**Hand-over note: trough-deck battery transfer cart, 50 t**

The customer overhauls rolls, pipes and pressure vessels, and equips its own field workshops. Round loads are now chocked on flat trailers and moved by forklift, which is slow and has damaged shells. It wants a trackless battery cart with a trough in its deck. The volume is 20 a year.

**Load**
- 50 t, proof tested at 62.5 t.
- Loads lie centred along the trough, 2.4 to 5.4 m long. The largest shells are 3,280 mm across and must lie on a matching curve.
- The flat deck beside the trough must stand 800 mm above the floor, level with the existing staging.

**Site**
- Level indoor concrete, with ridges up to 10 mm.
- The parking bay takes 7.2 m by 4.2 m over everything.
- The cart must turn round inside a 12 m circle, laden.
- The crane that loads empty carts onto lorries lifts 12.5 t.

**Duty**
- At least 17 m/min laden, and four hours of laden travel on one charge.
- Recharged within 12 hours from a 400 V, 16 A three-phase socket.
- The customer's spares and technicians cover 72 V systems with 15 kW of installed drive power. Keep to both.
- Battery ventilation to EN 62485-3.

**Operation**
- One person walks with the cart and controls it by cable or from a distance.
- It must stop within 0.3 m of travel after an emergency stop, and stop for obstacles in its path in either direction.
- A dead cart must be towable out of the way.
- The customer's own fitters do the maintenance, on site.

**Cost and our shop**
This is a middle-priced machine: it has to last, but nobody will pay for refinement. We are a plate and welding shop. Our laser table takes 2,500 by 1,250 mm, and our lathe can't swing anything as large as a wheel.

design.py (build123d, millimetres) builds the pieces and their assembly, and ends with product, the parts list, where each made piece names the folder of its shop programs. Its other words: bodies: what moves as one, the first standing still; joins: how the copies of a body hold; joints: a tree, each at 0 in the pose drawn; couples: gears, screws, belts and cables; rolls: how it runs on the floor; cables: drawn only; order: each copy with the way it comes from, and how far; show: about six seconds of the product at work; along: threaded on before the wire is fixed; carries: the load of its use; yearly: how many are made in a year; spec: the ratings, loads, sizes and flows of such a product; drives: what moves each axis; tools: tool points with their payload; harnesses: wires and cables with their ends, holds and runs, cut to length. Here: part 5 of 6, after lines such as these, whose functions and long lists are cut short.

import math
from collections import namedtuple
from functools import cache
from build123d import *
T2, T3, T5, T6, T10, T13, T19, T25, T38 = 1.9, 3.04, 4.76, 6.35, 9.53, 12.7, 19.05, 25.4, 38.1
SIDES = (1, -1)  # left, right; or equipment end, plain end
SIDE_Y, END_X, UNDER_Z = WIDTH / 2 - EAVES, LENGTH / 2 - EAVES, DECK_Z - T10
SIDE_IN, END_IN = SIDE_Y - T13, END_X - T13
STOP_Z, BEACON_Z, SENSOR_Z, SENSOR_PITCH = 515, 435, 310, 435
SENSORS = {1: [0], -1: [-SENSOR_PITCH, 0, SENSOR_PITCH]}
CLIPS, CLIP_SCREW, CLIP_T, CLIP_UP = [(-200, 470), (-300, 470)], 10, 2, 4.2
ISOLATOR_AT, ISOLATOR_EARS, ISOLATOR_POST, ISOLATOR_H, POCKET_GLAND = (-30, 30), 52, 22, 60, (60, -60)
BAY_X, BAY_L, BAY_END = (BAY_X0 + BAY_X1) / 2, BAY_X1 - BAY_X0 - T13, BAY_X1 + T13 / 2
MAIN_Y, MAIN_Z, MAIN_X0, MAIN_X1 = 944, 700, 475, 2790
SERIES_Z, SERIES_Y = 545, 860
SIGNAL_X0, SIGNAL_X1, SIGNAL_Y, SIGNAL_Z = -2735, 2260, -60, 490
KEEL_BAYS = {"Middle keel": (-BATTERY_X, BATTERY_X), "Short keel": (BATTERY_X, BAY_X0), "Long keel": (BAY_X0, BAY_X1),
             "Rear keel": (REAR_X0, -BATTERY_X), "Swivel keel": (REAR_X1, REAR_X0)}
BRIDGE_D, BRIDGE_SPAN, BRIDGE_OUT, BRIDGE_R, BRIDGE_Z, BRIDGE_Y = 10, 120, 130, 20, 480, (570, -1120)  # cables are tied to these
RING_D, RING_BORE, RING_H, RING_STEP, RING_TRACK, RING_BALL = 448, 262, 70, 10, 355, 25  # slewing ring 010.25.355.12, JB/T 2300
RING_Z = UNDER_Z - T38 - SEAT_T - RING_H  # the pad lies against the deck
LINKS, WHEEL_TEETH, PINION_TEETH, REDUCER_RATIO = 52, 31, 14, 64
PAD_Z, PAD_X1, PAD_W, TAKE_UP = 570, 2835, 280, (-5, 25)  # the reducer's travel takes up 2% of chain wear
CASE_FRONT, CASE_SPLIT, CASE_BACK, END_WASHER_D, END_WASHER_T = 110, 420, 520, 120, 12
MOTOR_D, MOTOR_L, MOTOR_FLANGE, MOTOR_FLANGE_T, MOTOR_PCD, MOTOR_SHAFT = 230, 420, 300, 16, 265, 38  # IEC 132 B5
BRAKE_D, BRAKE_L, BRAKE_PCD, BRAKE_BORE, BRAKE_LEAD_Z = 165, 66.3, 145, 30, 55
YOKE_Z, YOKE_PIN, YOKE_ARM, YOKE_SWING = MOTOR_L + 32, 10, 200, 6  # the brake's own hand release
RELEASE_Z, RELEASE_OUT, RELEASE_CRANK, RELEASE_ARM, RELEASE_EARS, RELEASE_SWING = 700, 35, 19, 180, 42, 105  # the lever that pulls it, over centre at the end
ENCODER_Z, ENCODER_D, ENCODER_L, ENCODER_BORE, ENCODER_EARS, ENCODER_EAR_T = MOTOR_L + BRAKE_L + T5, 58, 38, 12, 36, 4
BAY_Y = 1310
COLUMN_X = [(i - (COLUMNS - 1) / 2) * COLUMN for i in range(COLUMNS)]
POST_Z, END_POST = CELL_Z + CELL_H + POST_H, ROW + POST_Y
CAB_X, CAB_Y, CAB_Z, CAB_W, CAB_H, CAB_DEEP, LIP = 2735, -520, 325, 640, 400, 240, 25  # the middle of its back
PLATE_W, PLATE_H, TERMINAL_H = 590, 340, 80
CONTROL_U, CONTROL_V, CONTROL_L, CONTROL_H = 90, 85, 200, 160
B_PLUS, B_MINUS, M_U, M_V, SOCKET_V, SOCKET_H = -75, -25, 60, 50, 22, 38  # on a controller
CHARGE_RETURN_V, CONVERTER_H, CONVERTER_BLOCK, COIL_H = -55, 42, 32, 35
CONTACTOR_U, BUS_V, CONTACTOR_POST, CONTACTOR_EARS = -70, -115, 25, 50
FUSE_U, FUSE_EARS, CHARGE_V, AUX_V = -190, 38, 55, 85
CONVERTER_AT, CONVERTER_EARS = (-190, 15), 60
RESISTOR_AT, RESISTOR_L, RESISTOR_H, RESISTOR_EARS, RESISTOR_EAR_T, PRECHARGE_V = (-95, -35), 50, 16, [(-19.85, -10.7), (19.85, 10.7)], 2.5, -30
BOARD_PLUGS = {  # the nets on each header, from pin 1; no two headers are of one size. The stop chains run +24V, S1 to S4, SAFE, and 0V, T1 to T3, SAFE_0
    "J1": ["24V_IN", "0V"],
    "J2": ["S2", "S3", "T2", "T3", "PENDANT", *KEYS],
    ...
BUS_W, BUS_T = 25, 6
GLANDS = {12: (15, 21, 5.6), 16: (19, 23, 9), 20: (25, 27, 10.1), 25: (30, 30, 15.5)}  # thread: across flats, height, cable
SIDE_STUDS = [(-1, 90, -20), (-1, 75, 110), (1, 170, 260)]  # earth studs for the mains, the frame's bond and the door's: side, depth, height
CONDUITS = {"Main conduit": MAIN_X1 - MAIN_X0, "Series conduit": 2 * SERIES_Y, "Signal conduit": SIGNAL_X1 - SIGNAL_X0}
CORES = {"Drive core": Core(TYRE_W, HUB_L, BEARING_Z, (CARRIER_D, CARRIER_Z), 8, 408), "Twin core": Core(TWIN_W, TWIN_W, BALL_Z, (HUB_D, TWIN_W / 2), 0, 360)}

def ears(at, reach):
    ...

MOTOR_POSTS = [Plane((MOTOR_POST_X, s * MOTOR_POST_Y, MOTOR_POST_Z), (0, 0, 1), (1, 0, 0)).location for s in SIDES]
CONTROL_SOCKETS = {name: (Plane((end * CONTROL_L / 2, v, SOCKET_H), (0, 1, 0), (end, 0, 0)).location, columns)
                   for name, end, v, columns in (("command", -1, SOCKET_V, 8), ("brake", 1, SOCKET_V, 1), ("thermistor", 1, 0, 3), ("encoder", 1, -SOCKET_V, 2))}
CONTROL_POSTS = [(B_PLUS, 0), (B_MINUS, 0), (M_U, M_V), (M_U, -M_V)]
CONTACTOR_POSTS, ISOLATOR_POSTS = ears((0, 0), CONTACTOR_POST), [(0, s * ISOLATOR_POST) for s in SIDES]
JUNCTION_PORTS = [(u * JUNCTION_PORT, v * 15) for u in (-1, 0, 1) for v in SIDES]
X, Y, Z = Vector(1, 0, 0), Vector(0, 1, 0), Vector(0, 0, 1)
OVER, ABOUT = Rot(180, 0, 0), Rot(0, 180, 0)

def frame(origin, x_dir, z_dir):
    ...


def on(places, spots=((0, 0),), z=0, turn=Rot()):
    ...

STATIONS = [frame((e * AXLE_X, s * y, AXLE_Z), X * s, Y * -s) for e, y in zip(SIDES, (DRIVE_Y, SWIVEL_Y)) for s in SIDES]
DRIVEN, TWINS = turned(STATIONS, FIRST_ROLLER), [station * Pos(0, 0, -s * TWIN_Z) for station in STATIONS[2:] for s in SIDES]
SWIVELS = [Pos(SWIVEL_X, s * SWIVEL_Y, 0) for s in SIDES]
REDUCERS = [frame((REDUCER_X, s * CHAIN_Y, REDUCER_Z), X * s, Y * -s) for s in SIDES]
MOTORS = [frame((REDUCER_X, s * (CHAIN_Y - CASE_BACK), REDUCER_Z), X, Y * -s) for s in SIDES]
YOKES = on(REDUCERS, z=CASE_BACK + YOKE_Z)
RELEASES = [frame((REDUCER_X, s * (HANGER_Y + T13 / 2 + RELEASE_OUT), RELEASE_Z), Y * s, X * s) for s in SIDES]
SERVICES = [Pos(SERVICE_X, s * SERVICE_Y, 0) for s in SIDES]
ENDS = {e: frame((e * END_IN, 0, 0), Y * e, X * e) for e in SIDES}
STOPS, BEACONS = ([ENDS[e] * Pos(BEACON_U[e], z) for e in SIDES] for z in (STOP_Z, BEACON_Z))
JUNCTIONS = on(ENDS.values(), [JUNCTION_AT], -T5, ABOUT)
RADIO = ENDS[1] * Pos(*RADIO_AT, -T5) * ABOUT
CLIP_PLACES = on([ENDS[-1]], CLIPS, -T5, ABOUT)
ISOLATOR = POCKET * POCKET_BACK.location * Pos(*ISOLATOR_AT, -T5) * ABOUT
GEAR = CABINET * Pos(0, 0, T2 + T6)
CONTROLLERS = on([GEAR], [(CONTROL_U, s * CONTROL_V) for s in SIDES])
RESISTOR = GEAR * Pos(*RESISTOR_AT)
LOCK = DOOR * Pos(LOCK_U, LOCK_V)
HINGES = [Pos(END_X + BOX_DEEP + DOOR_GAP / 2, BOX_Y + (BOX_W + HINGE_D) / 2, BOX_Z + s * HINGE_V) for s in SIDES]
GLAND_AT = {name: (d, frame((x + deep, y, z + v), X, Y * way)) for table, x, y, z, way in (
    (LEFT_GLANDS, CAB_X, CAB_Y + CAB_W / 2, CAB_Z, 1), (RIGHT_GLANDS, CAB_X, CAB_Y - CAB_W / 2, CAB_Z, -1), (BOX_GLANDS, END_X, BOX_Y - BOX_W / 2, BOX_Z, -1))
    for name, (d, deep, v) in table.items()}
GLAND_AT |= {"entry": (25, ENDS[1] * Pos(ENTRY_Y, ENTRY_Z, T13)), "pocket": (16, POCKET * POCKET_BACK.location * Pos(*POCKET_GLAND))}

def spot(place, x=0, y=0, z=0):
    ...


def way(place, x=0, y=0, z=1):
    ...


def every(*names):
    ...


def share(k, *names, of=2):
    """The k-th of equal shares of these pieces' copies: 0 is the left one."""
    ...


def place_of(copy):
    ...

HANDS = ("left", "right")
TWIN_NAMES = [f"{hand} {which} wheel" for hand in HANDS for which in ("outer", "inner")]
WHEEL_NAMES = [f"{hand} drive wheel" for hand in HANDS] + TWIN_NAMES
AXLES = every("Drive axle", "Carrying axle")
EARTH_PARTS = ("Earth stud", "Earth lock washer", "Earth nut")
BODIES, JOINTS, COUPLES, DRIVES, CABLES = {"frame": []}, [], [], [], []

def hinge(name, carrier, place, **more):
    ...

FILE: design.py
for k, hand in enumerate(HANDS):
    wheel, output, rotor, swivel = WHEEL_NAMES[k], f"{hand} output", f"{hand} rotor", f"{hand} swivel"
    BODIES[wheel] = share(k, "Drive core", "Tyre", "Tyre band", "Bearing outer ring", "Bearing cap", "Cap bolt", "Chain wheel", "Carrier screw", "Lip seal")
    BODIES[output] = share(k, "Reducer output", "Chain pinion", "End washer", "End bolt")
    BODIES[rotor] = share(k, "Motor rotor", "Motor key", "Reducer input", "Brake key", "Brake disc", "Encoder hub")
    BODIES[swivel] = [*share(k, "Slewing inner ring", "Fork top", "Fork seat", "Fork cheek", "Fork web", "Fork bolt", "Carrying axle", "Ball bearing inner", "Twin sleeve", "Gap ring", "Fork sleeve"),
                      *share(k + 2, "Keeper boss", "Axle boss", "Keeper plate", "Keeper bolt", "Shim pack", of=4)]
    JOINTS += [hinge(wheel, "frame", STATIONS[k]), hinge(output, "frame", REDUCERS[k] * Pos(0, 0, (CASE_FRONT + CASE_SPLIT) / 2)),
               hinge(rotor, "frame", MOTORS[k] * Pos(0, 0, MOTOR_L / 2)), hinge(swivel, "frame", SWIVELS[k] * Pos(0, 0, RING_Z + RING_H / 2))]
    COUPLES += [{"follows": output, "drive": wheel, "ratio": WHEEL_TEETH / PINION_TEETH, "between": share(k, "Chain pinion", "Chain wheel"), "belt": f"Chain-{k + 1}"},
                {"follows": rotor, "drive": output, "ratio": REDUCER_RATIO, "between": share(k, "Reducer input", "Reducer output"), "unit": True}]
    # 47.7 N m x 64 x 31 / 14 x 0.89 = 6.0 kN m at 1500 rpm / 141.7 = 63 degrees a second, 20 m/min; the controller's limit of 325 A makes the peak 2.6 x that.
    # The two give 40 kN, or 104 at the peak. Laden, rolling takes 12 kN, speeding up by 0.1 m/s2 takes 21, and reversing, while both swivels swing round, 36.
    # A laden turn on the spot from rest takes 128 kN m until the swivels have swung; the peak gives 149.
    # At the peak the reducer bears 7.2 kN m and 71 kN, its spline 36 MPa, and the chain a 7.5th of its strength.
    DRIVES.append({"joint": wheel, "by": share(k, "Motor stator", "Motor rotor"), "rated": 6000, "peak": 15600, "speed": 63, "brake": True})
    # To tow a dead cart by its lifting lugs, a lever under each service hatch frees the brake. It then stands above the deck, so that the hatch can't be shut on it.
    hatch, release, yoke = f"{hand} service hatch", f"{hand} release", f"{hand} yoke"
    BODIES |= {hatch: share(k, "Service hatch", "Service plug") + k * every("Pendant", "Pendant key", "Pendant boot"), release: share(k, "Release lever"), yoke: share(k, "Brake yoke")}
    JOINTS += [hinge(hatch, "frame", SERVICES[k] * Pos(0, 0, UNDER_Z), type="slide", range=[0, 150], loose=True),
               hinge(release, "frame", RELEASES[k], axis=way(RELEASES[k]), range=[0, RELEASE_SWING], holds_by=share(k, "Release base", "Release lever")),
               hinge(yoke, "frame", YOKES[k], axis=way(YOKES[k], -1, 0, 0), range=[0, YOKE_SWING])]
    # The crank draws most of the wire in the first half of its swing; the ratio is the mean
    COUPLES.append({"follows": yoke, "drive": release, "ratio": YOKE_SWING / RELEASE_SWING, "cable": True})
    eye, crank = spot(YOKES[k], y=YOKE_ARM), spot(RELEASES[k], y=-RELEASE_CRANK)
    pull = [round(v, 3) for v in (Vector(crank) - Vector(eye)).normalized()]
    CABLES.append({"d": 3, "finish": "steel", "through": [[yoke, eye, pull], [release, crank, pull]]})
for k, name in enumerate(TWIN_NAMES):
    BODIES[name] = share(k, "Twin core", "Twin tyre", "Twin tyre band", "Ball bearing outer", of=4)
    JOINTS.append(hinge(name, f"{HANDS[k // 2]} swivel", TWINS[k]))
BODIES |= {"door": every("Box door", "Door gasket", "Hinge barrel", "Lock body", "Lock nut") + share(4, *EARTH_PARTS, of=5), "lock": every("Lock handle", "Lock cam")}
JOINTS += [hinge("door", "frame", HINGES[0], range=[0, 215], after={"lock": 90}), hinge("lock", "door", LOCK, range=[0, 90], holds_by=["Lock body-1", "Lock handle-1"])]

# ---------------------------------------------------------------- joins
# Screws without a spring washer or serrated flange go in with threadlocker. Those of the slewing rings and chain wheels are class 10.9, at 250 N m; the reducers' feet, at 850 N m.
# MAG fillet and butt welds, and arc-welded studs: for two kinds of piece, the pairs of copies that meet. The welder bevels the butts, which are drawn square
WELDS = {
    ("Trough plate", "Trough plate"): [(1, 2), (2, 3), (3, 4), (4, 5)],
    ("Trough plate", "Deck plate"): [(1, 1), (1, 2), (2, 1), (2, 2)],
    ("Trough plate", "Plain end plate"): [(1, 1)],
    ("Trough plate", "Cross web"): [(1, 6), (2, 5), (3, 1), (3, 4), (4, 2), (5, 3)],
    ("Trough plate", "Long keel"): [(4, 1), (5, 1)],
    ("Trough plate", "Swivel keel"): [(1, 1), (2, 1)],
    ("Trough plate", "Rear keel"): [(2, 1)],
    ("Trough plate", "End keel"): [(5, 1)],
    ("Trough plate", "Hatch deck"): [(2, 1), (2, 2), (3, 1), (3, 2), (4, 1), (4, 2)],
    ("Trough plate", "Short keel"): [(4, 1)],
    ("Trough plate", "Middle keel"): [(3, 1)],
    ("Trough plate", "Equipment end plate"): [(5, 1)],
    ("Trough plate", "Recess lintel"): [(5, 1)],
    **{(deck, other): [(1, number) for number in numbers] for k, deck, wing in ((1, "Left drive deck", "Charger wing"), (2, "Right drive deck", "Window wing"))
       for other, numbers in {"Trough plate": [4, 5], "Hatch deck": [k], "Side plate": [k], "Equipment end plate": [1], wing: [1], "Middle girder": [k], "Front girder": [k],
                              "Drive bulkhead": [k], "Gate bulkhead": [k], "Drive cheek": [k, k + 2], "Service ledge": [2 * k - 1, 2 * k]}.items()},
    ("Deck plate", "Hatch deck"): [(1, 1), (2, 2)],
    ("Deck plate", "Side plate"): [(1, 3), (2, 4)],
    ("Deck plate", "Middle girder"): [(1, 1), (2, 2)],
    ("Deck plate", "Plain end plate"): [(1, 1), (2, 1)],
    ("Deck plate", "Plain wing"): [(1, 2), (2, 1)],
    ("Deck plate", "Rear girder"): [(1, 1), (2, 2)],
    ("Deck plate", "Swivel bulkhead"): [(1, 1), (1, 3), (2, 2), (2, 4)],
    ("Hatch deck", "Side plate"): [(1, 1), (1, 3), (2, 2), (2, 4)],
    ("Hatch deck", "Side middle"): [(1, 1), (2, 2)],
    ("Hatch deck", "Middle girder"): [(1, 1), (2, 2)],
    ("Hatch deck", "Battery bulkhead"): [(1, 1), (1, 3), (2, 2), (2, 4)],
    ("Hatch deck", "Long ledge"): [(1, 1), (1, 2), (2, 3), (2, 4)],
    ("Hatch deck", "Short ledge"): [(1, 1), (1, 2), (2, 3), (2, 4)],
    ("Side plate", "Side middle"): [(1, 1), (2, 2), (3, 1), (4, 2)],
    ("Side plate", "Charger wing"): [(1, 1)],
    ("Side plate", "Lifting lug"): [(1, 1), (2, 2), (3, 3), (4, 4)],
    ("Side plate", "Drive bulkhead"): [(1, 1), (2, 2)],
    ("Side plate", "Gate bulkhead"): [(1, 1), (2, 2)],
    ("Side plate", "Side flange"): [(1, 1), (2, 2), (3, 1), (4, 2)],
    ("Side plate", "Outer rib"): [(1, 1), (1, 2), (2, 3), (2, 4)],
    ("Side plate", "Window wing"): [(2, 1)],
    ("Side plate", "Plain wing"): [(3, 2), (4, 1)],
    ("Side plate", "Swivel bulkhead"): [(3, 1), (3, 3), (4, 2), (4, 4)],
    ("Side plate", "Swivel pad"): [(3, 1), (4, 2)],
    ("Side middle", "Battery bulkhead"): [(1, 1), (1, 3), (2, 2), (2, 4)],
    ("Side middle", "Side flange"): [(1, 1), (2, 2)],
    ("Equipment end plate", "Window wing"): [(1, 1)],
    ("Equipment end plate", "Charger wing"): [(1, 1)],
    ("Equipment end plate", "Front girder"): [(1, 1), (1, 2)],
    ("Equipment end plate", "Pad hanger"): [(1, 1), (1, 2)],
    ("Equipment end plate", "Recess lintel"): [(1, 1)],
    ("Equipment end plate", "Cable bridge"): [(1, 1), (1, 2)],
    ("Plain end plate", "Plain wing"): [(1, 1), (1, 2)],
    ("Plain end plate", "Rear girder"): [(1, 1), (1, 2)],
    ("Plain end plate", "Rear flange"): [(1, 1), (1, 2)],
    ("Equipment end plate", "Apron rail"): [(1, 1)],
    ("Window wing", "Apron rail"): [(1, 1)],
    ("Charger wing", "Apron rail"): [(1, 1)],
    ("Plain end plate", "Apron rail"): [(1, 2)],
    ("Plain wing", "Apron rail"): [(1, 2), (2, 2)],
    ("Girder flange", "Stand seat"): [(1, 1), (1, 3), (2, 2), (2, 4)],
    ("Hatch", "Hatch rib"): [(1, 1), (1, 2), (2, 3), (2, 4)],
    ("Middle girder", "Front girder"): [(1, 1), (2, 2)],
    ("Middle girder", "Rear girder"): [(1, 1), (2, 2)],
    ("Middle girder", "Cross web"): [(1, 1), (1, 4), (2, 1), (2, 4)],
    ("Middle girder", "Battery bulkhead"): [(1, 1), (1, 3), (2, 2), (2, 4)],
    ("Middle girder", "Girder flange"): [(1, 1), (2, 2)],
    ("Middle girder", "Series conduit"): [(1, 1), (2, 1)],
    ("Front girder", "Cross web"): [(1, 2), (1, 3), (2, 2), (2, 3)],
    ("Front girder", "Drive bulkhead"): [(1, 1), (2, 2)],
    ("Front girder", "Gate bulkhead"): [(1, 1), (2, 2)],
    ("Front girder", "Girder flange"): [(1, 1), (2, 2)],
    ("Front girder", "Inner rib"): [(1, 1), (1, 2), (2, 3), (2, 4)],
    ("Front girder", "Reducer pad"): [(1, 1), (2, 2)],
    ("Rear girder", "Cross web"): [(1, 5), (1, 6), (2, 5), (2, 6)],
    ("Rear girder", "Swivel bulkhead"): [(1, 1), (1, 3), (2, 2), (2, 4)],
    ("Rear girder", "Girder flange"): [(1, 1), (2, 2)],
    ("Rear girder", "Rear flange"): [(1, 1), (2, 2)],
    ("Rear girder", "Swivel pad"): [(1, 1), (2, 2)],
    ("Cross web", "Middle keel"): [(1, 1), (4, 1)],
    ("Cross web", "Short keel"): [(1, 1), (2, 1)],
    ("Cross web", "Rear keel"): [(4, 1), (5, 1)],
    ("Cross web", "Cross flange"): [(1, 1), (2, 2), (3, 3), (4, 4), (5, 5), (6, 6)],
    ("Cross web", "Signal conduit"): [(1, 1), (2, 1), (3, 1), (4, 1), (5, 1), (6, 1)],
    ("Cross web", "Long keel"): [(2, 1), (3, 1)],
    ("Cross web", "Swivel keel"): [(5, 1), (6, 1)],
    ("Cross web", "End keel"): [(3, 1)],
    ("Cross web", "Reducer pad"): [(3, 1), (3, 2)],
    ("Battery bulkhead", "Bay flange"): [(1, 1), (2, 2), (3, 5), (4, 6)],
    ("Battery bulkhead", "Main conduit"): [(1, 1), (2, 2)],
    ("Battery bulkhead", "Battery tray"): [(1, 1), (2, 2), (3, 1), (4, 2)],

    ("Drive bulkhead", "Bay flange"): [(1, 3), (2, 4)],
    ("Drive bulkhead", "Main conduit"): [(1, 1), (2, 2)],
    ("Drive bulkhead", "Drive cheek"): [(1, 1), (1, 3), (2, 2), (2, 4)],
    ("Gate bulkhead", "Main conduit"): [(1, 1), (2, 2)],
    ("Gate bulkhead", "Drive cheek"): [(1, 1), (1, 3), (2, 2), (2, 4)],
    ("Gate bulkhead", "Pad hanger"): [(1, 1), (2, 2)],
    ("Gate bulkhead", "Reducer pad"): [(1, 1), (2, 2)],
    ("Swivel bulkhead", "Bay flange"): [(1, 7), (2, 8), (3, 9), (4, 10)],
    ("Swivel bulkhead", "Swivel pad"): [(1, 1), (2, 2), (3, 1), (4, 2)],
    ("Swivel pad", "Pad seat"): [(1, 1), (2, 2)],
    ("Bay flange", "Battery tray"): [(1, 1), (2, 2), (5, 1), (6, 2)],
    ("Drive cheek", "Outer rib"): [(1, 1), (1, 2), (2, 3), (2, 4)],
    ("Drive cheek", "Keeper boss"): [(1, 1), (2, 2)],
    ("Drive cheek", "Inner rib"): [(3, 1), (3, 2), (4, 3), (4, 4)],
    ("Drive cheek", "Axle boss"): [(3, 1), (4, 2)],
    ("Pad hanger", "Reducer pad"): [(1, 1), (2, 2)],
    ("Reducer pad", "Draw lug"): [(1, 1), (1, 2), (2, 3), (2, 4)],
    ("Recess lintel", "Cabinet hanger"): [(1, 1), (1, 2)],
    ("Battery tray", "Tray end"): [(1, 1), (1, 2), (2, 3), (2, 4)],
    ("Fork top", "Fork cheek"): [(1, 1), (1, 2), (2, 3), (2, 4)],
    ("Fork top", "Fork web"): [(1, 1), (2, 2)],
    ("Fork top", "Fork seat"): [(1, 1), (2, 2)],
    ("Fork cheek", "Fork web"): [(1, 1), (2, 1), (3, 2), (4, 2)],
    ("Fork cheek", "Keeper boss"): [(1, 3), (4, 4)],
    ("Fork cheek", "Axle boss"): [(2, 3), (3, 4)],
    ("Cabinet body", "Left gland plate"): [(1, 1)],
    ("Cabinet body", "Right gland plate"): [(1, 1)],
    ("Box body", "Hinge side"): [(1, 1)],
    ("Box body", "Inlet side"): [(1, 1)],
    ("Inlet side", "Lock catch"): [(1, 1)],
    ("Hinge side", "Vent panel"): [(1, 1)],
    ("Inlet side", "Vent panel"): [(1, 2)],
    ("Hinge side", "Box lip"): [(1, 1)],
    ("Inlet side", "Box lip"): [(1, 2)],
    ("Box body", "Box lip"): [(1, 1), (1, 2)],
    ("Box body", "Door collar"): [(1, 1), (1, 2)],
    ("Box lip", "Door collar"): [(1, 1), (2, 2)],
    ("Door collar", "Door collar"): [(1, 2)],
    ("Nut strip", "Battery tray"): [(1, 1), (2, 1), (3, 2), (4, 2)],
    ("Chain guard", "Guard floor"): [(1, 1), (2, 2)],
    ("Chain guard", "Guard lug"): [(1, 1), (2, 3)],
    ("Guard cheek", "Guard lug"): [(1, 2), (2, 4)],
    ("Guard cheek", "Guard floor"): [(1, 1), (2, 2)],
    ("Earth stud", "Inlet side"): [(1, 1), (2, 1)],
    ("Earth stud", "Hinge side"): [(3, 1)],
    ("Earth stud", "Equipment end plate"): [(4, 1)],
    ("Earth stud", "Box door"): [(5, 1)],
    ("Hinge pin", "Hinge side"): [(1, 1), (2, 1)],
    ("Hinge barrel", "Box door"): [(1, 1), (2, 1)],
}
JOINS = [[f"{a}-{i}", f"{b}-{j}", "weld"] for (a, b), pairs in WELDS.items() for i, j in pairs]


def join(how, copies, hosts):
    """Joins the copies in turn to their hosts, an equal share to each."""
    JOINS.extend([copy, hosts[k * len(hosts) // len(copies)], how] for k, copy in enumerate(copies))


join("press", every("Tyre band", "Twin tyre band"), every(*CORES))
join("press", every("Bearing outer ring", "Ball bearing outer"), every(*CORES))
join("press", every("Lip seal"), every("Bearing cap"))
join("press", every("Motor boot", "Isolator boot"), every("Motor stator", "Isolator"))
join("clamp", every("Encoder hub"), every("Motor rotor"))
join("press", every("Conduit bush"), every(*CONDUITS))
join("press", every("Cabinet nut"), every("Cabinet body"))
join("press", every("Box nut"), every("Box body"))
join("glue", every("Corner film"), [copy for pair in zip(every("Side plate"), ["Charger wing-1", "Window wing-1", "Plain wing-2", "Plain wing-1"]) for copy in pair])
join("glue", every("Name plate"), ["Side plate-4", "Side plate-2", "Side plate-3", "Side plate-3"])
join("glue", every("Door gasket"), every("Box door"))
join("rests", every("Pendant", "Radio transmitter"), ["Service hatch-2", "Holster-1"])


# ---------------------------------------------------------------- order of assembly
def put(copies, side=None, travel=0):
    return {"put": copies} | ({"from": list(side), "travel": travel} if travel else {})


def led(copies, *moves):
    """A way in of several straight moves, from the place outward."""
    return {"put": copies, "path": [list(move) for move in moves]}


def singly(copies, side, travel):
    return [put([copy], side, travel) for copy in copies]


def axially(copies, travel, sign=1):
    """Screws, glands, vent panels and boots come along their own axes; those that point the same way go in together."""
    sides = {}
    for copy in copies:
        sides.setdefault(tuple(sign * round(v, 3) + 0 for v in way(place_of(copy))), []).append(copy)
    return [put(together, side, travel) for side, together in sides.items()]


def from_outside(copies, axis, travel):
    return [put([copy], axis * math.copysign(1, place_of(copy).position.dot(axis)), travel) for copy in copies]


def group(name, steps, side, travel):
    return [{"group": name, "steps": steps}, put([f"@{name}"], side, travel)]


def core_steps(core, tyre, outer_rings, inner_rings, sleeve, inboard):
    """The tyre is pressed on flush, and the bearings are pressed in."""
    first, second = (list(pair) for pair in zip(outer_rings, inner_rings))
    return [put(core), put(tyre, inboard, 400),
            put(first, inboard, 160), put(sleeve, -inboard, 260), put(second, -inboard, 120)]


def axle_steps(k):
    # Wheels, loose sleeves and shims come stacked on a short mandrel, which the axle pushes out; it is left out here
    outboard = Y * SIDES[k % 2]
    return [put([AXLES[k]], outboard, 900), put(share(k, "Keeper plate", of=4), -Z, 300), led(share(k, "Keeper bolt", of=4), outboard * 50, Z * 80, outboard * 400)]


def wheel_steps(k):
    inboard = Y * -SIDES[k]
    steps = core_steps(share(k, "Drive core"), share(k, "Tyre band", "Tyre"),
                       *(share(k, name) for name in ("Bearing outer ring", "Bearing inner ring", "Centre sleeve")), inboard)
    for cap, side, sleeve in ((2 * k, -inboard, "Short sleeve"), (2 * k + 1, inboard, "Long sleeve")):
        steps += [*(put(share(cap, name, of=4), side, 100) for name in ("Bearing cap", "Lip seal", "Cap bolt")), put(share(k, sleeve), side, 120), put(share(cap, "Shim pack", of=8), side, 20)]
    steps += [put(share(k, name), inboard, 220) for name in ("Chain wheel", "Carrier screw")]
    return [*group(WHEEL_NAMES[k], steps, -Z, 700), *axle_steps(k), put(share(k, "Grease nipple"), -inboard, 150)]


def twin_steps(k):
    inboard = Y * -SIDES[k]
    outer, inner = (core_steps(share(j, "Twin core", of=4), share(j, "Twin tyre band", "Twin tyre", of=4),
                               *(share(j, name, of=4) for name in ("Ball bearing outer", "Ball bearing inner", "Twin sleeve")), inboard) for j in (2 * k, 2 * k + 1))
    steps = [*outer, put(share(k, "Gap ring"), inboard, 30), *group(TWIN_NAMES[2 * k + 1], inner, inboard, 50),
             *(put([sleeve], side, 50) for sleeve, side in zip(share(k, "Fork sleeve") + share(k + 2, "Shim pack", of=4), 2 * (-inboard, inboard)))]
    return [*group(f"{HANDS[k]} twins", steps, -Z, 700), *axle_steps(k + 2)]


def fork_steps(k):
    outboard = Y * SIDES[k]
    return [put(share(k, "Fork top")), put(share(k, "Fork seat"), Z, 20), put(share(k, "Fork cheek"), -Z, 50), put(share(k, "Fork web"), -X, 120),
            *(led(share(k + 2, name, of=4), side * 70, Z * -300) for name, side in (("Keeper boss", -outboard), ("Axle boss", outboard)))]


def drive_steps(k):
    inboard, up = Y * -SIDES[k], Z * SIDES[k]
    motor = [put(share(k, "Motor stator", "Motor rotor")), put(share(k, "Motor key", "Brake key"), up, 160), put(share(k, "Brake body", "Brake disc", "Brake yoke"), inboard, 120),
             *(put(share(k, *names), inboard, 110) for names in (["Encoder plate"], ["Brake screw"], ["Encoder body", "Encoder hub"], ["Encoder screw"])),
             put(share(k, "Motor lug bolt"), X, 40)]
    return [put(share(k, "Reducer case", "Reducer output", "Reducer input")), *(put(share(k, name), -inboard, 140) for name in ("Chain pinion", "End washer", "End bolt")),
            *group(f"{HANDS[k]} motor", motor, inboard, 160), *axially(share(k, "Motor bolt"), 60)]


def box_earths(name):
    return [led([f"{name}-{k}"], Y * -40 * side, X * 240) for k, (side, _, _) in enumerate(SIDE_STUDS, 1)]


def panel_steps(k):
    out, sensors = X * SIDES[k], slice(1) if k == 0 else slice(1, 4)
    return [put(every(("Front panel", "Rear panel")[k])), put(share(k, "Stop button", "Stop head"), out, 60), put([f"Panel nut-{2 * k + 1}"], -out, 60),
            put(every("Sensor")[sensors], out, 110), put(every("Sensor nut")[sensors], -out, 70), put(share(k, "Junction box") + every("Radio receiver")[k:], -out, 70),
            put(every("Fitting screw")[:4] if k == 0 else every("Fitting screw")[4:], -out, 70), *(put(every(name), -out, 70) for name in ("Cable clip", "Clip screw") if k)]


# The frame is welded upside down on its deck, so its members come from -z
ORDER = [put(["Trough plate-1"]), *singly(every("Trough plate")[1:], X, 50), *from_outside(every("Hatch deck", "Deck plate", "Left drive deck", "Right drive deck"), Y, 50),
         *singly(every("Long ledge", "Short ledge", "Cross web", *KEEL_BAYS, "End keel", "Middle girder", "Front girder", "Rear girder", "Battery bulkhead", "Drive bulkhead",
                       "Gate bulkhead", "Service ledge", "Swivel bulkhead", "Swivel pad", "Pad seat", "Drive cheek", "Inner rib", "Outer rib", "Pad hanger"), -Z, 700),
         put(every("Main conduit"), X, 2600), put(every("Signal conduit"), X, 5800), put(every("Series conduit"), Y, 2700)]
for k in (0, 1):
    ORDER += [*group(f"{HANDS[k]} pad", [put(share(k, "Reducer pad")), put(share(k, "Draw lug"), Z, 20)], -Z, 600),
              *group(f"{HANDS[k]} tray", [put(share(k, "Battery tray")), put(share(k, "Tray end"), Z, 420), put(share(k, "Nut strip"), -Z, 20)], -Z, 500)]
ORDER += [*singly(every("Side middle", "Side plate", "Equipment end plate", "Plain end plate", "Plain wing", "Window wing", "Charger wing",
                        "Girder flange", "Rear flange", "Side flange", "Cross flange", "Bay flange", "Recess lintel", "Cabinet hanger", "Cable bridge",
                        "Stand seat", "Apron rail"), -Z, 800),
          *from_outside(every("Lifting lug"), Y, 50), put(["Earth stud-4"], X, 30),
          *(led(share(k, name, of=4), Y * side * 70, Z * -450) for k, s in enumerate(SIDES) for name, side in (("Keeper boss", -s), ("Axle boss", s)))]
# When the last seam is cold, the bosses are bored in line and the rings' seats are faced; the forks are finished likewise
for k, s in enumerate(SIDES):
    outer_lug, inner_lug = share(k, "Guard lug")
    ORDER += [put(share(k, "Slewing outer ring", "Slewing inner ring"), -Z, 750), put(share(k, "Ring screw"), -Z, 750),
              *group(f"{HANDS[k]} fork", fork_steps(k), -Z, 700), put(share(k, "Fork bolt"), -Z, 700), *twin_steps(k), *wheel_steps(k),
              led(share(k, "Clamp bar"), X * 20, Z * 250), *group(f"{HANDS[k]} drive", drive_steps(k), -Z, 600), put(share(k, "Foot washer"), Z, 200), put(share(k, "Foot bolt"), Z, 300),
              put(share(k, "Draw nut"), Z, 250), led(share(k, "Draw bolt"), X * 115, Z * 60, X * -100, Z * 200),
              put(share(k, "Release base", "Release lever"), Z, 200), led(share(k, "Release bolt"), Y * s * 40, Z * 150),
              {"put": share(k, "Chain"), "in_place": "threaded"},
              *group(f"{HANDS[k]} guard", [put(share(k, "Guard floor")), put(share(k, "Chain guard"), Y * s, 30), put(share(k, "Guard cheek"), Y * -s, 30),
                                           put([outer_lug], Y * s, 30), put([inner_lug], Y * -s, 30)], -Z, 560),
              led(share(k, "Guard bolt"), X * 30, Z * -520)]
SWITCHGEAR = [put(every("Mounting plate")), put(every("Motor controller", "Contactor", "Fuse box", "Converter", "Precharge resistor", "Board spacer"), X, 20),
              *(put(every(*names), X, 120) for names in (["Gear screw", "Resistor screw"], ["Relay board"], ["Board screw"], ["Plus bar", "Minus bar", "Feed bar"])),
              put(every("Bar bolt", "Lug bolt", "Return screw", "Precharge screw", "Charge screw"), X, 120)]
BUSHES = every("Conduit bush")
for k, s in enumerate(SIDES):
    ORDER += [led([BUSHES[2 * k]], X * -100, Y * s * 300, Z * 200), led([BUSHES[2 * k + 1]], X * 90, Z * -700), led([BUSHES[5 - k]], Y * s * 30, Z * 100, Y * s * 300, Z * 200),
              led([BUSHES[7 - k]], X * s * 30, Z * -520)]
ORDER += [*group("cabinet", [put(every("Cabinet body")), led(every("Cabinet nut"), X * -10, Y * 700), put(every("Left gland plate"), Y, 20), put(every("Right gland plate"), -Y, 20)], X, 300),
          led(every("Cabinet bolt"), Z * -60, X * 200), *group("switchgear", SWITCHGEAR, X, 300), put(every("Plate screw"), X, 300),
          *group("pocket", [put(every("Window pocket")), put(every("Isolator"), -X, 40), put(every("Isolator screw", "Isolator bolt"), -X, 80), put(every("Isolator nut"), X, 150),
                            put(every("Selector", "Charge gauge"), X, 200), put(every("Pocket nut"), -X, 80), put(every("Holster"), X, 100), led(every("Holster screw"), Y * 20, X * 100),
                            put(every("Isolator key"), X, 150) | {"turn": {"at": spot(ISOLATOR), "axis": [1, 0, 0], "angle": 90}}], -Z, 520),
          put(every("Pocket screw"), -X, 20)]
for k, name in enumerate(("front panel", "rear panel")):
    ORDER += [{"group": name, "steps": panel_steps(k)}, led([f"@{name}"], X * -60 * SIDES[k], Z * -560), led(share(k, "Panel screw"), X * -100 * SIDES[k], Z * -560),
              put(share(k, "Beacon base", "Beacon lens"), X * SIDES[k], 60), led([f"Panel nut-{2 * k + 2}"], X * -80 * SIDES[k], Z * -460)]
ORDER += [put(every("Corner film")[1::2], -Z, 800), *from_outside(every("Corner film")[::2] + every("Name plate"), Y, 150),
          *group("box", [put(every("Box body")), put(every("Hinge side"), Y, 20), put(every("Inlet side"), -Y, 20), put(every("Lock catch"), X, 20), put(every("Hinge pin"), Y, 20),
                         *box_earths("Earth stud"), *axially(every("Vent panel"), 20), put(every("Box lip"), X, 20), *singly(every("Door collar"), X, 20),
                         put(every("Box nut"), -Z, 10)], X, 100),
          put(every("Box bolt"), X, 280), *(step for name in EARTH_PARTS[1:] for step in (*box_earths(name), put([f"{name}-4"], X, 280))),
          led(every("Box fan"), Y * 40, X * 250), put(every("Fan screw"), Y, 80),
          led(every("Charger spacer"), Z * 40, X * 250), led(every("Charger"), Z * 40, X * 250), led(every("Charger screw", "Charger bolt"), Z * 40, X * 250), put(every("Mains inlet"), -Y, 40), put(every("Inlet screw"), -Y, 90),
          *axially(every("Gland M12", "Gland M16", "Gland M20", "Gland M25"), 20),
          *singly(every("Cell"), Z, 700), *(put(every(f"Hold-down {name}"), Z, 300) for name in ("bar", "washer", "bolt")),
          put(every("Cover post"), Z, 300), put(every("Short link", "Long link", "Battery fuse"), Z, 300), put(every("Cell bolt"), Z, 300),
          put(every("Cell cover"), Z, 300), put(every("Thumb screw"), Z, 300), *axially(every("Motor boot", "Isolator boot"), 35),
          put(every("Service hatch"), Z, 100), put(every("Service plug"), Z, 100), put(every("Pendant", "Pendant key", "Pendant boot"), Z, 50),
          led(every("Radio transmitter"), Z * 85, Y * 80, Z * -85, X * 120), put(every("Louvred cover"), X, 300), put(every("Cover screw"), X, 300),
          {"group": "door", "steps": [put(every("Box door")), put(every("Hinge barrel"), Y, 20), *singly(share(4, *EARTH_PARTS, of=5), -X, 30), put(every("Door gasket"), -X, 30),
                                      put(every("Lock body", "Lock handle"), X, 50), put(every("Lock nut"), -X, 50)]},
          put(["@door"], Z, 40) | {"turn": {"at": spot(HINGES[0]), "axis": [0, 0, 1], "angle": 90}}, put(every("Lock cam"), -X, 20)]  # the door is hung, and gets its cam, while it stands open
for k in (0, 1):
    ORDER += [*group(f"{HANDS[k]} hatch", [put(share(k, "Hatch")), put(share(k, "Hatch rib"), -Z, 20)], Z, 200), put(share(k, "Hatch screw", "Hatch plug"), Z, 150)]
ORDER += [*from_outside(every("Side apron"), Y, 150), *from_outside(every("End apron"), X, 150), *axially(every("Apron bolt"), 60)]

# ---------------------------------------------------------------- wiring
# Rails
#   72 V, 250 A    36 cells in series, a 250 A fuse in each tray -> isolator -> contactor -> Plus bar; back by the Minus bar (95 mm2)
#   72 V, 60 A     charger -> 80 A fuse -> the isolator's load side (16 mm2); the charger takes 400 V 3P+E, 9 A from the inlet (4 x 1.5)
#   72 V, 5 A fuse -> converter, charge gauge, and 470 ohm round the contactor, which charges the controllers' capacitors in 11 s once the isolator is on
#   24 V, 2.1 A    converter -> 2.5 A fuse on the relay board -> contactor, beacons, sensors, radio, pendant, the controllers' logic
# Loads and inputs
#   motors, 125 A        each on its own four-quadrant controller, 2 x 35 mm2; it gives 325 A for 10 s, draws 125 A at most, and cuts out after 2 s of stall
#   brakes, 0.7 A        the controller's brake output, 2 x 0.75; they close when the contactor opens
#   thermistors          the controller's thermistor input, 2 x 0.75; a hot motor is cut back, then off
#   encoders             the controller's encoder input, 4 x 0.25 screened
#   contactor, 0.55 A    relay K1 at J7, between the ends of the two stop chains. START reaches K1 only through the contactor's mirror contact and both controllers'
#                        ready contacts, so a welded contactor or an empty capacitor bars the start
#   stop chains          one in +24 V and one in 0 V, each through the front and rear buttons (J4, J5), the pendant (J2) and the radio (J3); the first also through
#                        the charger's interlock (J6). Opening either drops K1 and the contactor until START
#   selector (J10)       at "pendant" it bridges the radio's stop relays and feeds the pendant's keys; at "radio" it feeds the receiver's keys alone
#   beacons, 0.17 A      relay K2, by the trunks at J4 and J5 and an M12 patch cable
#   obstacle sensors     hold K3 (front) and K4 (the rear three in series) in while the way is clear, so a dead sensor or a broken core stops the cart too;
#                        K6 allows a turn on the spot only while both are in
#   travel keys          J2 or J3 -> relays K3 to K6 and diode matrix -> J8 and J9 -> the controllers' command sockets. Slow sets both wheels to a quarter; left or right
#                        slows the inner wheel by a third at either speed, and alone turns the cart slowly on the spot; K5 holds itself, so a bend never ends in a spin
#   box fan, 0.15 A      the charger's fused 400 V terminals, 3 x 0.75 with earth; while the mains is plugged in, it draws air in at one vent and drives it out at the other
#   earth                inlet -> charger -> box, and from studs of their own on to the door and the frame (2.5 mm2); the 72 V and 24 V rails float
MAIN, MOTOR_LEAD, CHARGE_LEAD = "95 mm2 silicone", "35 mm2 silicone", "16 mm2 silicone"
MAIN_LUG = {"mm2": 95}  # tube lug 95 - 8, DIN 46235
THREADED_FIRST = {"fitted_in_place": True}  # this end passes its conduit or gland bare, and gets its lug from a hand press afterwards
CORE_COLOURS = ["white", "brown", "green", "yellow", "grey", "pink", "blue", "red", "black", "violet", "grey-pink", "red-blue", "white-green"]  # DIN 47100
BOARD, ON_THE_BENCH, UNDERMOST, HARNESSES = "Relay board-1", "Return screw-1", "Gland M12-1", []  # the mounting plate is wired before it goes in, and thin leads before thick ones
# For each harness, the free lengths from each end or hold to the next, in the order of its runs
FREE_LENGTHS = {
    "Series link": [2160], "Battery plus": [3130, 430], "Feed": [665, 60, 135], "Battery minus": [3280, 805, 265],
    "Left motor plus": [175, 565], "Left motor minus": [175, 560], "Left brake": [130, 470], "Left thermistor": [130, 510], "Left encoder": [130, 425], "Left command": [155],
    "Right motor plus": [175, 495], "Right motor minus": [175, 510], "Right brake": [130, 305], "Right thermistor": [130, 305], "Right encoder": [130, 355], "Right command": [170],
    "Converter feed": [42, 48, 290], "Precharge in": [125], "Precharge out": [120], "24 V": [70], "Contactor coil": [185],
    "Front trunk": [495, 565], "Front stop": [260], "Front beacon": [250], "Front sensor 1": [325],
    "Rear trunk": [500, 6265], "Rear stop": [375], "Rear beacon": [365], "Rear sensor 1": [490, 104, 280], "Rear sensor 2": [325], "Rear sensor 3": [285],
    "Radio": [500, 675], "Pendant": [195, 285, 435, 3200], "Selector": [135, 105, 44, 610, 155, 100],
    "Charging lead": [295, 305, 350, 95, 430, 450, 850, 75, 210, 460, 635], "Mains": [210, 230], "Box fan": [160], "Earth": [240], "Frame bond": [165], "Door bond": [390],
}


def harness(name, ends, holds, runs, after="Cell bolt-1", **conductors):
    lengths, laid = iter(FREE_LENGTHS.get(name, [])), []
    for run in runs:
        words = run if isinstance(run, dict) else {"via": run}
        via = [item for stop in words["via"][:-1] for item in ([stop, next(lengths, 0)] if isinstance(stop, str) else [[round(v, 1) for v in stop]])]
        laid.append(words | {"via": via + words["via"][-1:]})
    HARNESSES.append({"name": name, "after": after, "ends": ends, "holds": holds, "runs": laid, **conductors})


def plug(copy, kind, place, **more):
    return {"on": copy, "by": kind, "at": spot(place), "out": way(place), "row": way(place, 1, 0, 0), **more}


def lug(bolts, d, post, out):
    """A cable lug under that one of the bolts which stands on this post."""
    return {"on": min(every(bolts), key=lambda copy: (place_of(copy).position - post.position).length), "by": f"ring M{d}", "at": spot(post), "out": list(out), "row": way(post)}


def header(ref, **more):
    return {"board": BOARD, "ref": ref, **more}


def gland(name):
    d, place = GLAND_AT[name]
    number = [key for key, (size, _) in GLAND_AT.items() if size == d].index(name) + 1
    return {"by": f"Gland M{d}-{number}", "at": spot(place, z=GLANDS[d][1] / 2 - 4), "along": way(place)}


def before(name, distance, x=0, y=0):
    """A point outside a gland; a negative distance lies behind its wall."""
    return spot(GLAND_AT[name][1], x, y, distance)


def tie(k, d, side):
    """A cable of diameter d tied on (1) or under (-1) a bridge."""
    return {"tie": f"Cable bridge-{k + 1}", "at": [END_IN - BRIDGE_OUT, BRIDGE_Y[k], BRIDGE_Z + side * (BRIDGE_D + d) / 2], "along": [0, 1, 0]}


def cores(nets, amps):
    return [[net, str(k), str(k), colour, amps] for k, (net, colour) in enumerate(zip(nets, CORE_COLOURS), 1) if net]


def end_post(k, column):
    """The free post of a tray's first (0) or last (-1) column."""
    s = SIDES[k]
    return lug("Cell bolt", 10, Pos(COLUMN_X[column], s * (BAY_Y - END_POST), POST_Z), Y * -s)


def main_way(s):
    return [(COLUMN_X[-1], s * (MAIN_Y + 15), POST_Z + 20), (COLUMN_X[-1] + 20, s * (MAIN_Y - 30), MAIN_Z - 50), (MAIN_X0 - 25, s * MAIN_Y, MAIN_Z), (BAY_X, s * MAIN_Y, MAIN_Z),
            (MAIN_X1 + 30, s * MAIN_Y, MAIN_Z), (PAD_X1 + 60, s * MAIN_Y - 10, PAD_Z + 40)]


FEED_POST, CHARGE_POST = GEAR * Pos(FUSE_U, BUS_V, TERMINAL_H + BUS_T), GEAR * Pos(FUSE_U, BUS_V + CHARGE_V, TERMINAL_H)
ISOLATOR_LUGS = [lug("Isolator bolt", 10, post, Y) for post in on([ISOLATOR], ISOLATOR_POSTS, ISOLATOR_H)]
MINUS_BAR = GEAR * Pos(CONTROL_U + B_MINUS, 0, TERMINAL_H + BUS_T)
harness("Series link", {"a": end_post(0, 0), "b": end_post(1, 0) | THREADED_FIRST}, {},
        [["a", (COLUMN_X[0], MAIN_Y + 10, POST_Z), *((COLUMN_X[0], n * (SERIES_Y + 15) / 3, SERIES_Z) for n in range(3, -4, -1)), (COLUMN_X[0], -MAIN_Y - 10, POST_Z), "b"]],
        wires=[["+36V", "a.1", "b.1", f"{MAIN} black", 250]])
harness("Battery plus", {"cell": end_post(1, -1) | THREADED_FIRST, "switch": ISOLATOR_LUGS[0]}, {"tie": tie(1, 21, 1)},
        [["cell", *main_way(-1), (END_IN - BRIDGE_OUT, BRIDGE_Y[1] + BRIDGE_SPAN, BRIDGE_Z + 30), "tie"], {"via": ["tie", "switch"], "cover": "conduit 17"}],
        wires=[["BAT+", "cell.1", "switch.1", f"{MAIN} red", 250]])
harness("Feed", {"switch": ISOLATOR_LUGS[1], "bar": lug("Lug bolt", 8, FEED_POST, -Y) | MAIN_LUG | THREADED_FIRST}, {"cuff": {"at": before("plus", 70), "along": [0, 1, 0]}, "gland": gland("plus")},
        [{"via": ["switch", "cuff"], "cover": "conduit 17"}, {"via": ["cuff", "gland", "bar"], "cover": "sleeve"}], wires=[["+72V", "switch.1", "bar.1", f"{MAIN} red", 250]])
harness("Battery minus", {"cell": end_post(0, -1) | THREADED_FIRST, "bar": lug("Lug bolt", 8, MINUS_BAR * Pos(0, CONTROL_V), Y) | MAIN_LUG}, {"tie": tie(0, 15.2, 1), "gland": gland("minus")},
        [["cell", *main_way(1), "tie", before("minus", 400, -50), "gland", "bar"]], wires=[["BAT-", "cell.1", "bar.1", f"{MAIN} black", 250]])
for k, hand in enumerate(HANDS):
    controller, motor, title = f"Motor controller-{k + 1}", MOTORS[k], hand.capitalize()
    sockets = {name: CONTROLLERS[k] * place for name, (place, _) in CONTROL_SOCKETS.items()}

    def sweep_round(name, far):
        """The right motor's leads turn back round the cabinet's corner."""
        return [before(name, far, -0.5 * far), before(name, far, -1.1 * far)] if k else [before(name, far, -10)]

    for j, (pole, colour) in enumerate((("plus", "red"), ("minus", "black"))):
        post = motor * MOTOR_POSTS[(j + k) % 2]
        harness(f"{title} motor {pole}", {"out": lug("Lug bolt", 8, CONTROLLERS[k] * Pos(*CONTROL_POSTS[2 + j], TERMINAL_H), Y) | THREADED_FIRST, "motor": lug("Motor lug bolt", 8, post, Y * -SIDES[k])},
                {"gland": gland(f"{hand} {pole}")}, [["out", "gland", *sweep_round(f"{hand} {pole}", 130), "motor"]], wires=[[f"M{k + 1}_{pole}", "out.1", "motor.1", f"{MOTOR_LEAD} {colour}", 125]])
    harness(f"{title} brake", {"out": plug(controller, "Mini-Fit 2x1", sockets["brake"], fitted_in_place=True),
                               "coil": plug(f"Brake body-{k + 1}", "lead", motor * frame((BRAKE_D / 2, 0, MOTOR_L + BRAKE_LEAD_Z), Y, X))},
            {"gland": gland(f"{hand} brake")}, [["out", "gland", *sweep_round(f"{hand} brake", 70), "coil"]], UNDERMOST,
            cables=[{"kind": "2x0.75 cable", "d": 5.6, "from": "out", "to": "coil", "cores": cores([f"BRAKE{k + 1}+", f"BRAKE{k + 1}-"], 0.7)}])
    harness(f"{title} thermistor", {"in": plug(controller, "Mini-Fit 2x3", sockets["thermistor"], fitted_in_place=True),
                                    "motor": plug(f"Motor stator-{k + 1}", "lead", motor * frame((MOTOR_D / 2, 0, MOTOR_L - 10), Y, X))},
            {"gland": gland(f"{hand} thermistor")}, [["in", "gland", *sweep_round(f"{hand} thermistor", 60), "motor"]], UNDERMOST,
            cables=[{"kind": "2x0.75 cable", "d": 5.6, "from": "in", "to": "motor", "cores": cores([f"PTC{k + 1}+", f"PTC{k + 1}-"], 0.01)}])
    harness(f"{title} encoder", {"in": plug(controller, "Mini-Fit 2x2", sockets["encoder"], fitted_in_place=True),
                                 "encoder": plug(f"Encoder body-{k + 1}", "M12 4", motor * frame((ENCODER_D / 2 + 12, 0, ENCODER_Z + 24), Y, X))},
            {"gland": gland(f"{hand} encoder")}, [["in", "gland", *sweep_round(f"{hand} encoder", 80), "encoder"]], UNDERMOST,
            cables=[{"kind": "4x0.25 screened cable", "d": 5.6, "from": "in", "to": "encoder", "cores": cores([f"ENC{k + 1}_{net}" for net in ("V", "A", "GND", "B")], 0.05)}])
    ref = f"J{8 + k}"
    harness(f"{title} command", {"board": header(ref), "in": plug(controller, "Mini-Fit 2x8", sockets["command"])}, {}, [{"via": ["board", "in"], "cover": "spiral"}], ON_THE_BENCH,
            wires=[[net, f"board.{pin}", f"in.{pin}", f"0.5 mm2 {colour}", amps] for net, pin, _, colour, amps in cores(BOARD_PLUGS[ref], 0.1)])

CONVERTER_IN, CONVERTER_OUT = on([GEAR], ears(CONVERTER_AT, -CONVERTER_BLOCK), CONVERTER_H)
AUX_TABS = on([GEAR], ears((FUSE_U, BUS_V + AUX_V), -12), TERMINAL_H - 10)
harness("Converter feed", {"fuse": plug("Fuse box-1", "spade 6.3", AUX_TABS[0]), "bar": lug("Return screw", 4, MINUS_BAR, -Y),
                           "in": plug("Converter-1", "ferrule", CONVERTER_IN * Pos(0, -11), pitch=7.5)}, {"fork": {"at": spot(CONVERTER_IN, 0, -11, 45), "along": [1, 0, 0]}},
        [["in", "fork"], ["fork", "fuse"], ["fork", spot(MINUS_BAR, -60, 0, 15), "bar"]], ON_THE_BENCH,
        wires=[["AUX+", "fuse.1", "in.1", "1 mm2 red", 1], ["BAT-", "bar.1", "in.2", "1 mm2 black", 1]])
RESISTOR_LEADS = [plug("Precharge resistor-1", "lead", RESISTOR * frame((s * RESISTOR_L / 2, 0, RESISTOR_H / 2), Y, X * s)) for s in SIDES]
harness("Precharge in", {"fuse": plug("Fuse box-1", "spade 6.3", AUX_TABS[1]), "resistor": RESISTOR_LEADS[1]}, {}, [["fuse", "resistor"]], ON_THE_BENCH,
        wires=[["AUX+", "fuse.1", "resistor.1", "1 mm2 silicone red", 0.2]])
harness("Precharge out", {"resistor": RESISTOR_LEADS[0], "bar": lug("Precharge screw", 4, GEAR * Pos(CONTROL_U + B_PLUS, PRECHARGE_V, TERMINAL_H + T5), -Y)}, {},
        [["resistor", "bar"]], ON_THE_BENCH, wires=[["LINK+", "resistor.1", "bar.1", "1 mm2 silicone red", 0.2]])
harness("24 V", {"out": plug("Converter-1", "ferrule", CONVERTER_OUT, pitch=7.5), "board": header("J1")}, {}, [["out", "board"]], ON_THE_BENCH,
        wires=[["24V_IN", "out.1", "board.1", "0.75 mm2 red", 2.1], ["0V", "out.2", "board.2", "0.75 mm2 blue", 2.1]])
harness("Contactor coil", {"board": header("J7"), "coil": plug("Contactor-1", "spade 6.3", GEAR * frame((CONTACTOR_U, BUS_V + 28, COIL_H), X, Y), pitch=12)}, {},
        [{"via": ["board", spot(GEAR, CONTACTOR_U - 20, 10, 55), "coil"], "cover": "twisted"}], ON_THE_BENCH,
        wires=[["RUN", "board.1", "coil.1", "0.75 mm2 red", 0.55], ["SAFE_0", "board.2", "coil.2", "0.75 mm2 blue", 0.55],
               ["START", "board.3", "coil.3", "0.75 mm2 white", 0.02], ["OPEN", "board.4", "coil.4", "0.75 mm2 grey", 0.02]])
for k, (name, ref) in enumerate((("front", "J4"), ("rear", "J5"))):
    e, nets, box, title = SIDES[k], BOARD_PLUGS[ref], f"Junction box-{k + 1}", name.capitalize()
    ports = on([JUNCTIONS[k]], JUNCTION_PORTS, 30)
    route = [(CAB_X - 10, 0, SIGNAL_Z + 10), *((SIGNAL_X1 + 40 - n * (CONDUITS["Signal conduit"] + 70) / 20, SIGNAL_Y, SIGNAL_Z) for n in range(21))] if k else [before(name, 280, -90, -50)]
    harness(f"{title} trunk", {"board": header(ref, fitted_in_place=True), "box": plug(box, "lead", ports[0])}, {"gland": gland(name)}, [["board", before(name, -300), "gland", *route, "box"]],
            cables=[{"kind": "8x0.75 cable", "d": 9, "from": "board", "to": "box", "cores": cores(nets, 0.7)}])
    devices = [("stop", 4, plug(f"Stop button-{k + 1}", "ferrule", STOPS[k] * Pos(0, 0, -47) * OVER * Rot(0, 0, 90), pitch=4), [(nets[n + 1], n, n) for n in range(1, 5)], 0.7),
               ("beacon", 5, plug(f"Beacon base-{k + 1}", "M12 4", BEACONS[k] * Pos(0, 0, T13 - 40) * OVER), [("ALARM", 4, 4), ("0V", 3, 3)], 0.17)]
    clear = ["+24V", *(f"CLEAR_{n}" for n in range(1, len(SENSORS[e]))), nets[7]]
    devices += [(f"sensor {j + 1}", port, plug(f"Sensor-{k + j + 1}", "M12 4", ENDS[e] * Pos(u, SENSOR_Z, -60) * OVER), [("+24V", 1, 1), (clear[j], 2, 2), ("0V", 3, 3), (clear[j + 1], 4, 4)], 0.05)
                for j, (u, port) in enumerate(zip(SENSORS[e], (2, 3, 1) if k else (3,)))]
    for device, port, end, pins, amps in devices:
        clips = {f"clip{n}": {"by": f"Cable clip-{n}", "at": spot(place, z=CLIP_UP), "along": [0, 1, 0]} for n, place in enumerate(CLIP_PLACES, 1) if k and device == "sensor 1"}
        harness(f"{title} {device}", {"box": plug(box, "M12 4", ports[port], keyed="numbered port and label"), "unit": end | {"keyed": "length and label"}}, clips, [["box", *clips, "unit"]],
                cables=[{"kind": f"{len(pins)}x0.34 cable", "d": 5, "from": "box", "to": "unit",
                         "cores": [[net, str(a), str(b), ("brown", "white", "blue", "black")[a - 1], amps] for net, a, b in pins]}])
harness("Radio", {"board": header("J3", fitted_in_place=True), "radio": plug("Radio receiver-1", "lead", RADIO * Pos(20, -40, 60))}, {"gland": gland("radio")},
        [["board", before("radio", -300), "gland", before("radio", 350, -100, 30), "radio"]], cables=[{"kind": "14x0.34 cable", "d": 9, "from": "board", "to": "radio", "cores": cores(BOARD_PLUGS["J3"], 0.7)}])
LEAD_ON_DECK = [(2880, -1465), (2600, -1480), (2300, -1480), (2000, -1470), (1800, -1400), (1690, -1250), (1700, -1080), (1820, -960), (2100, -930), (2390, -955)]
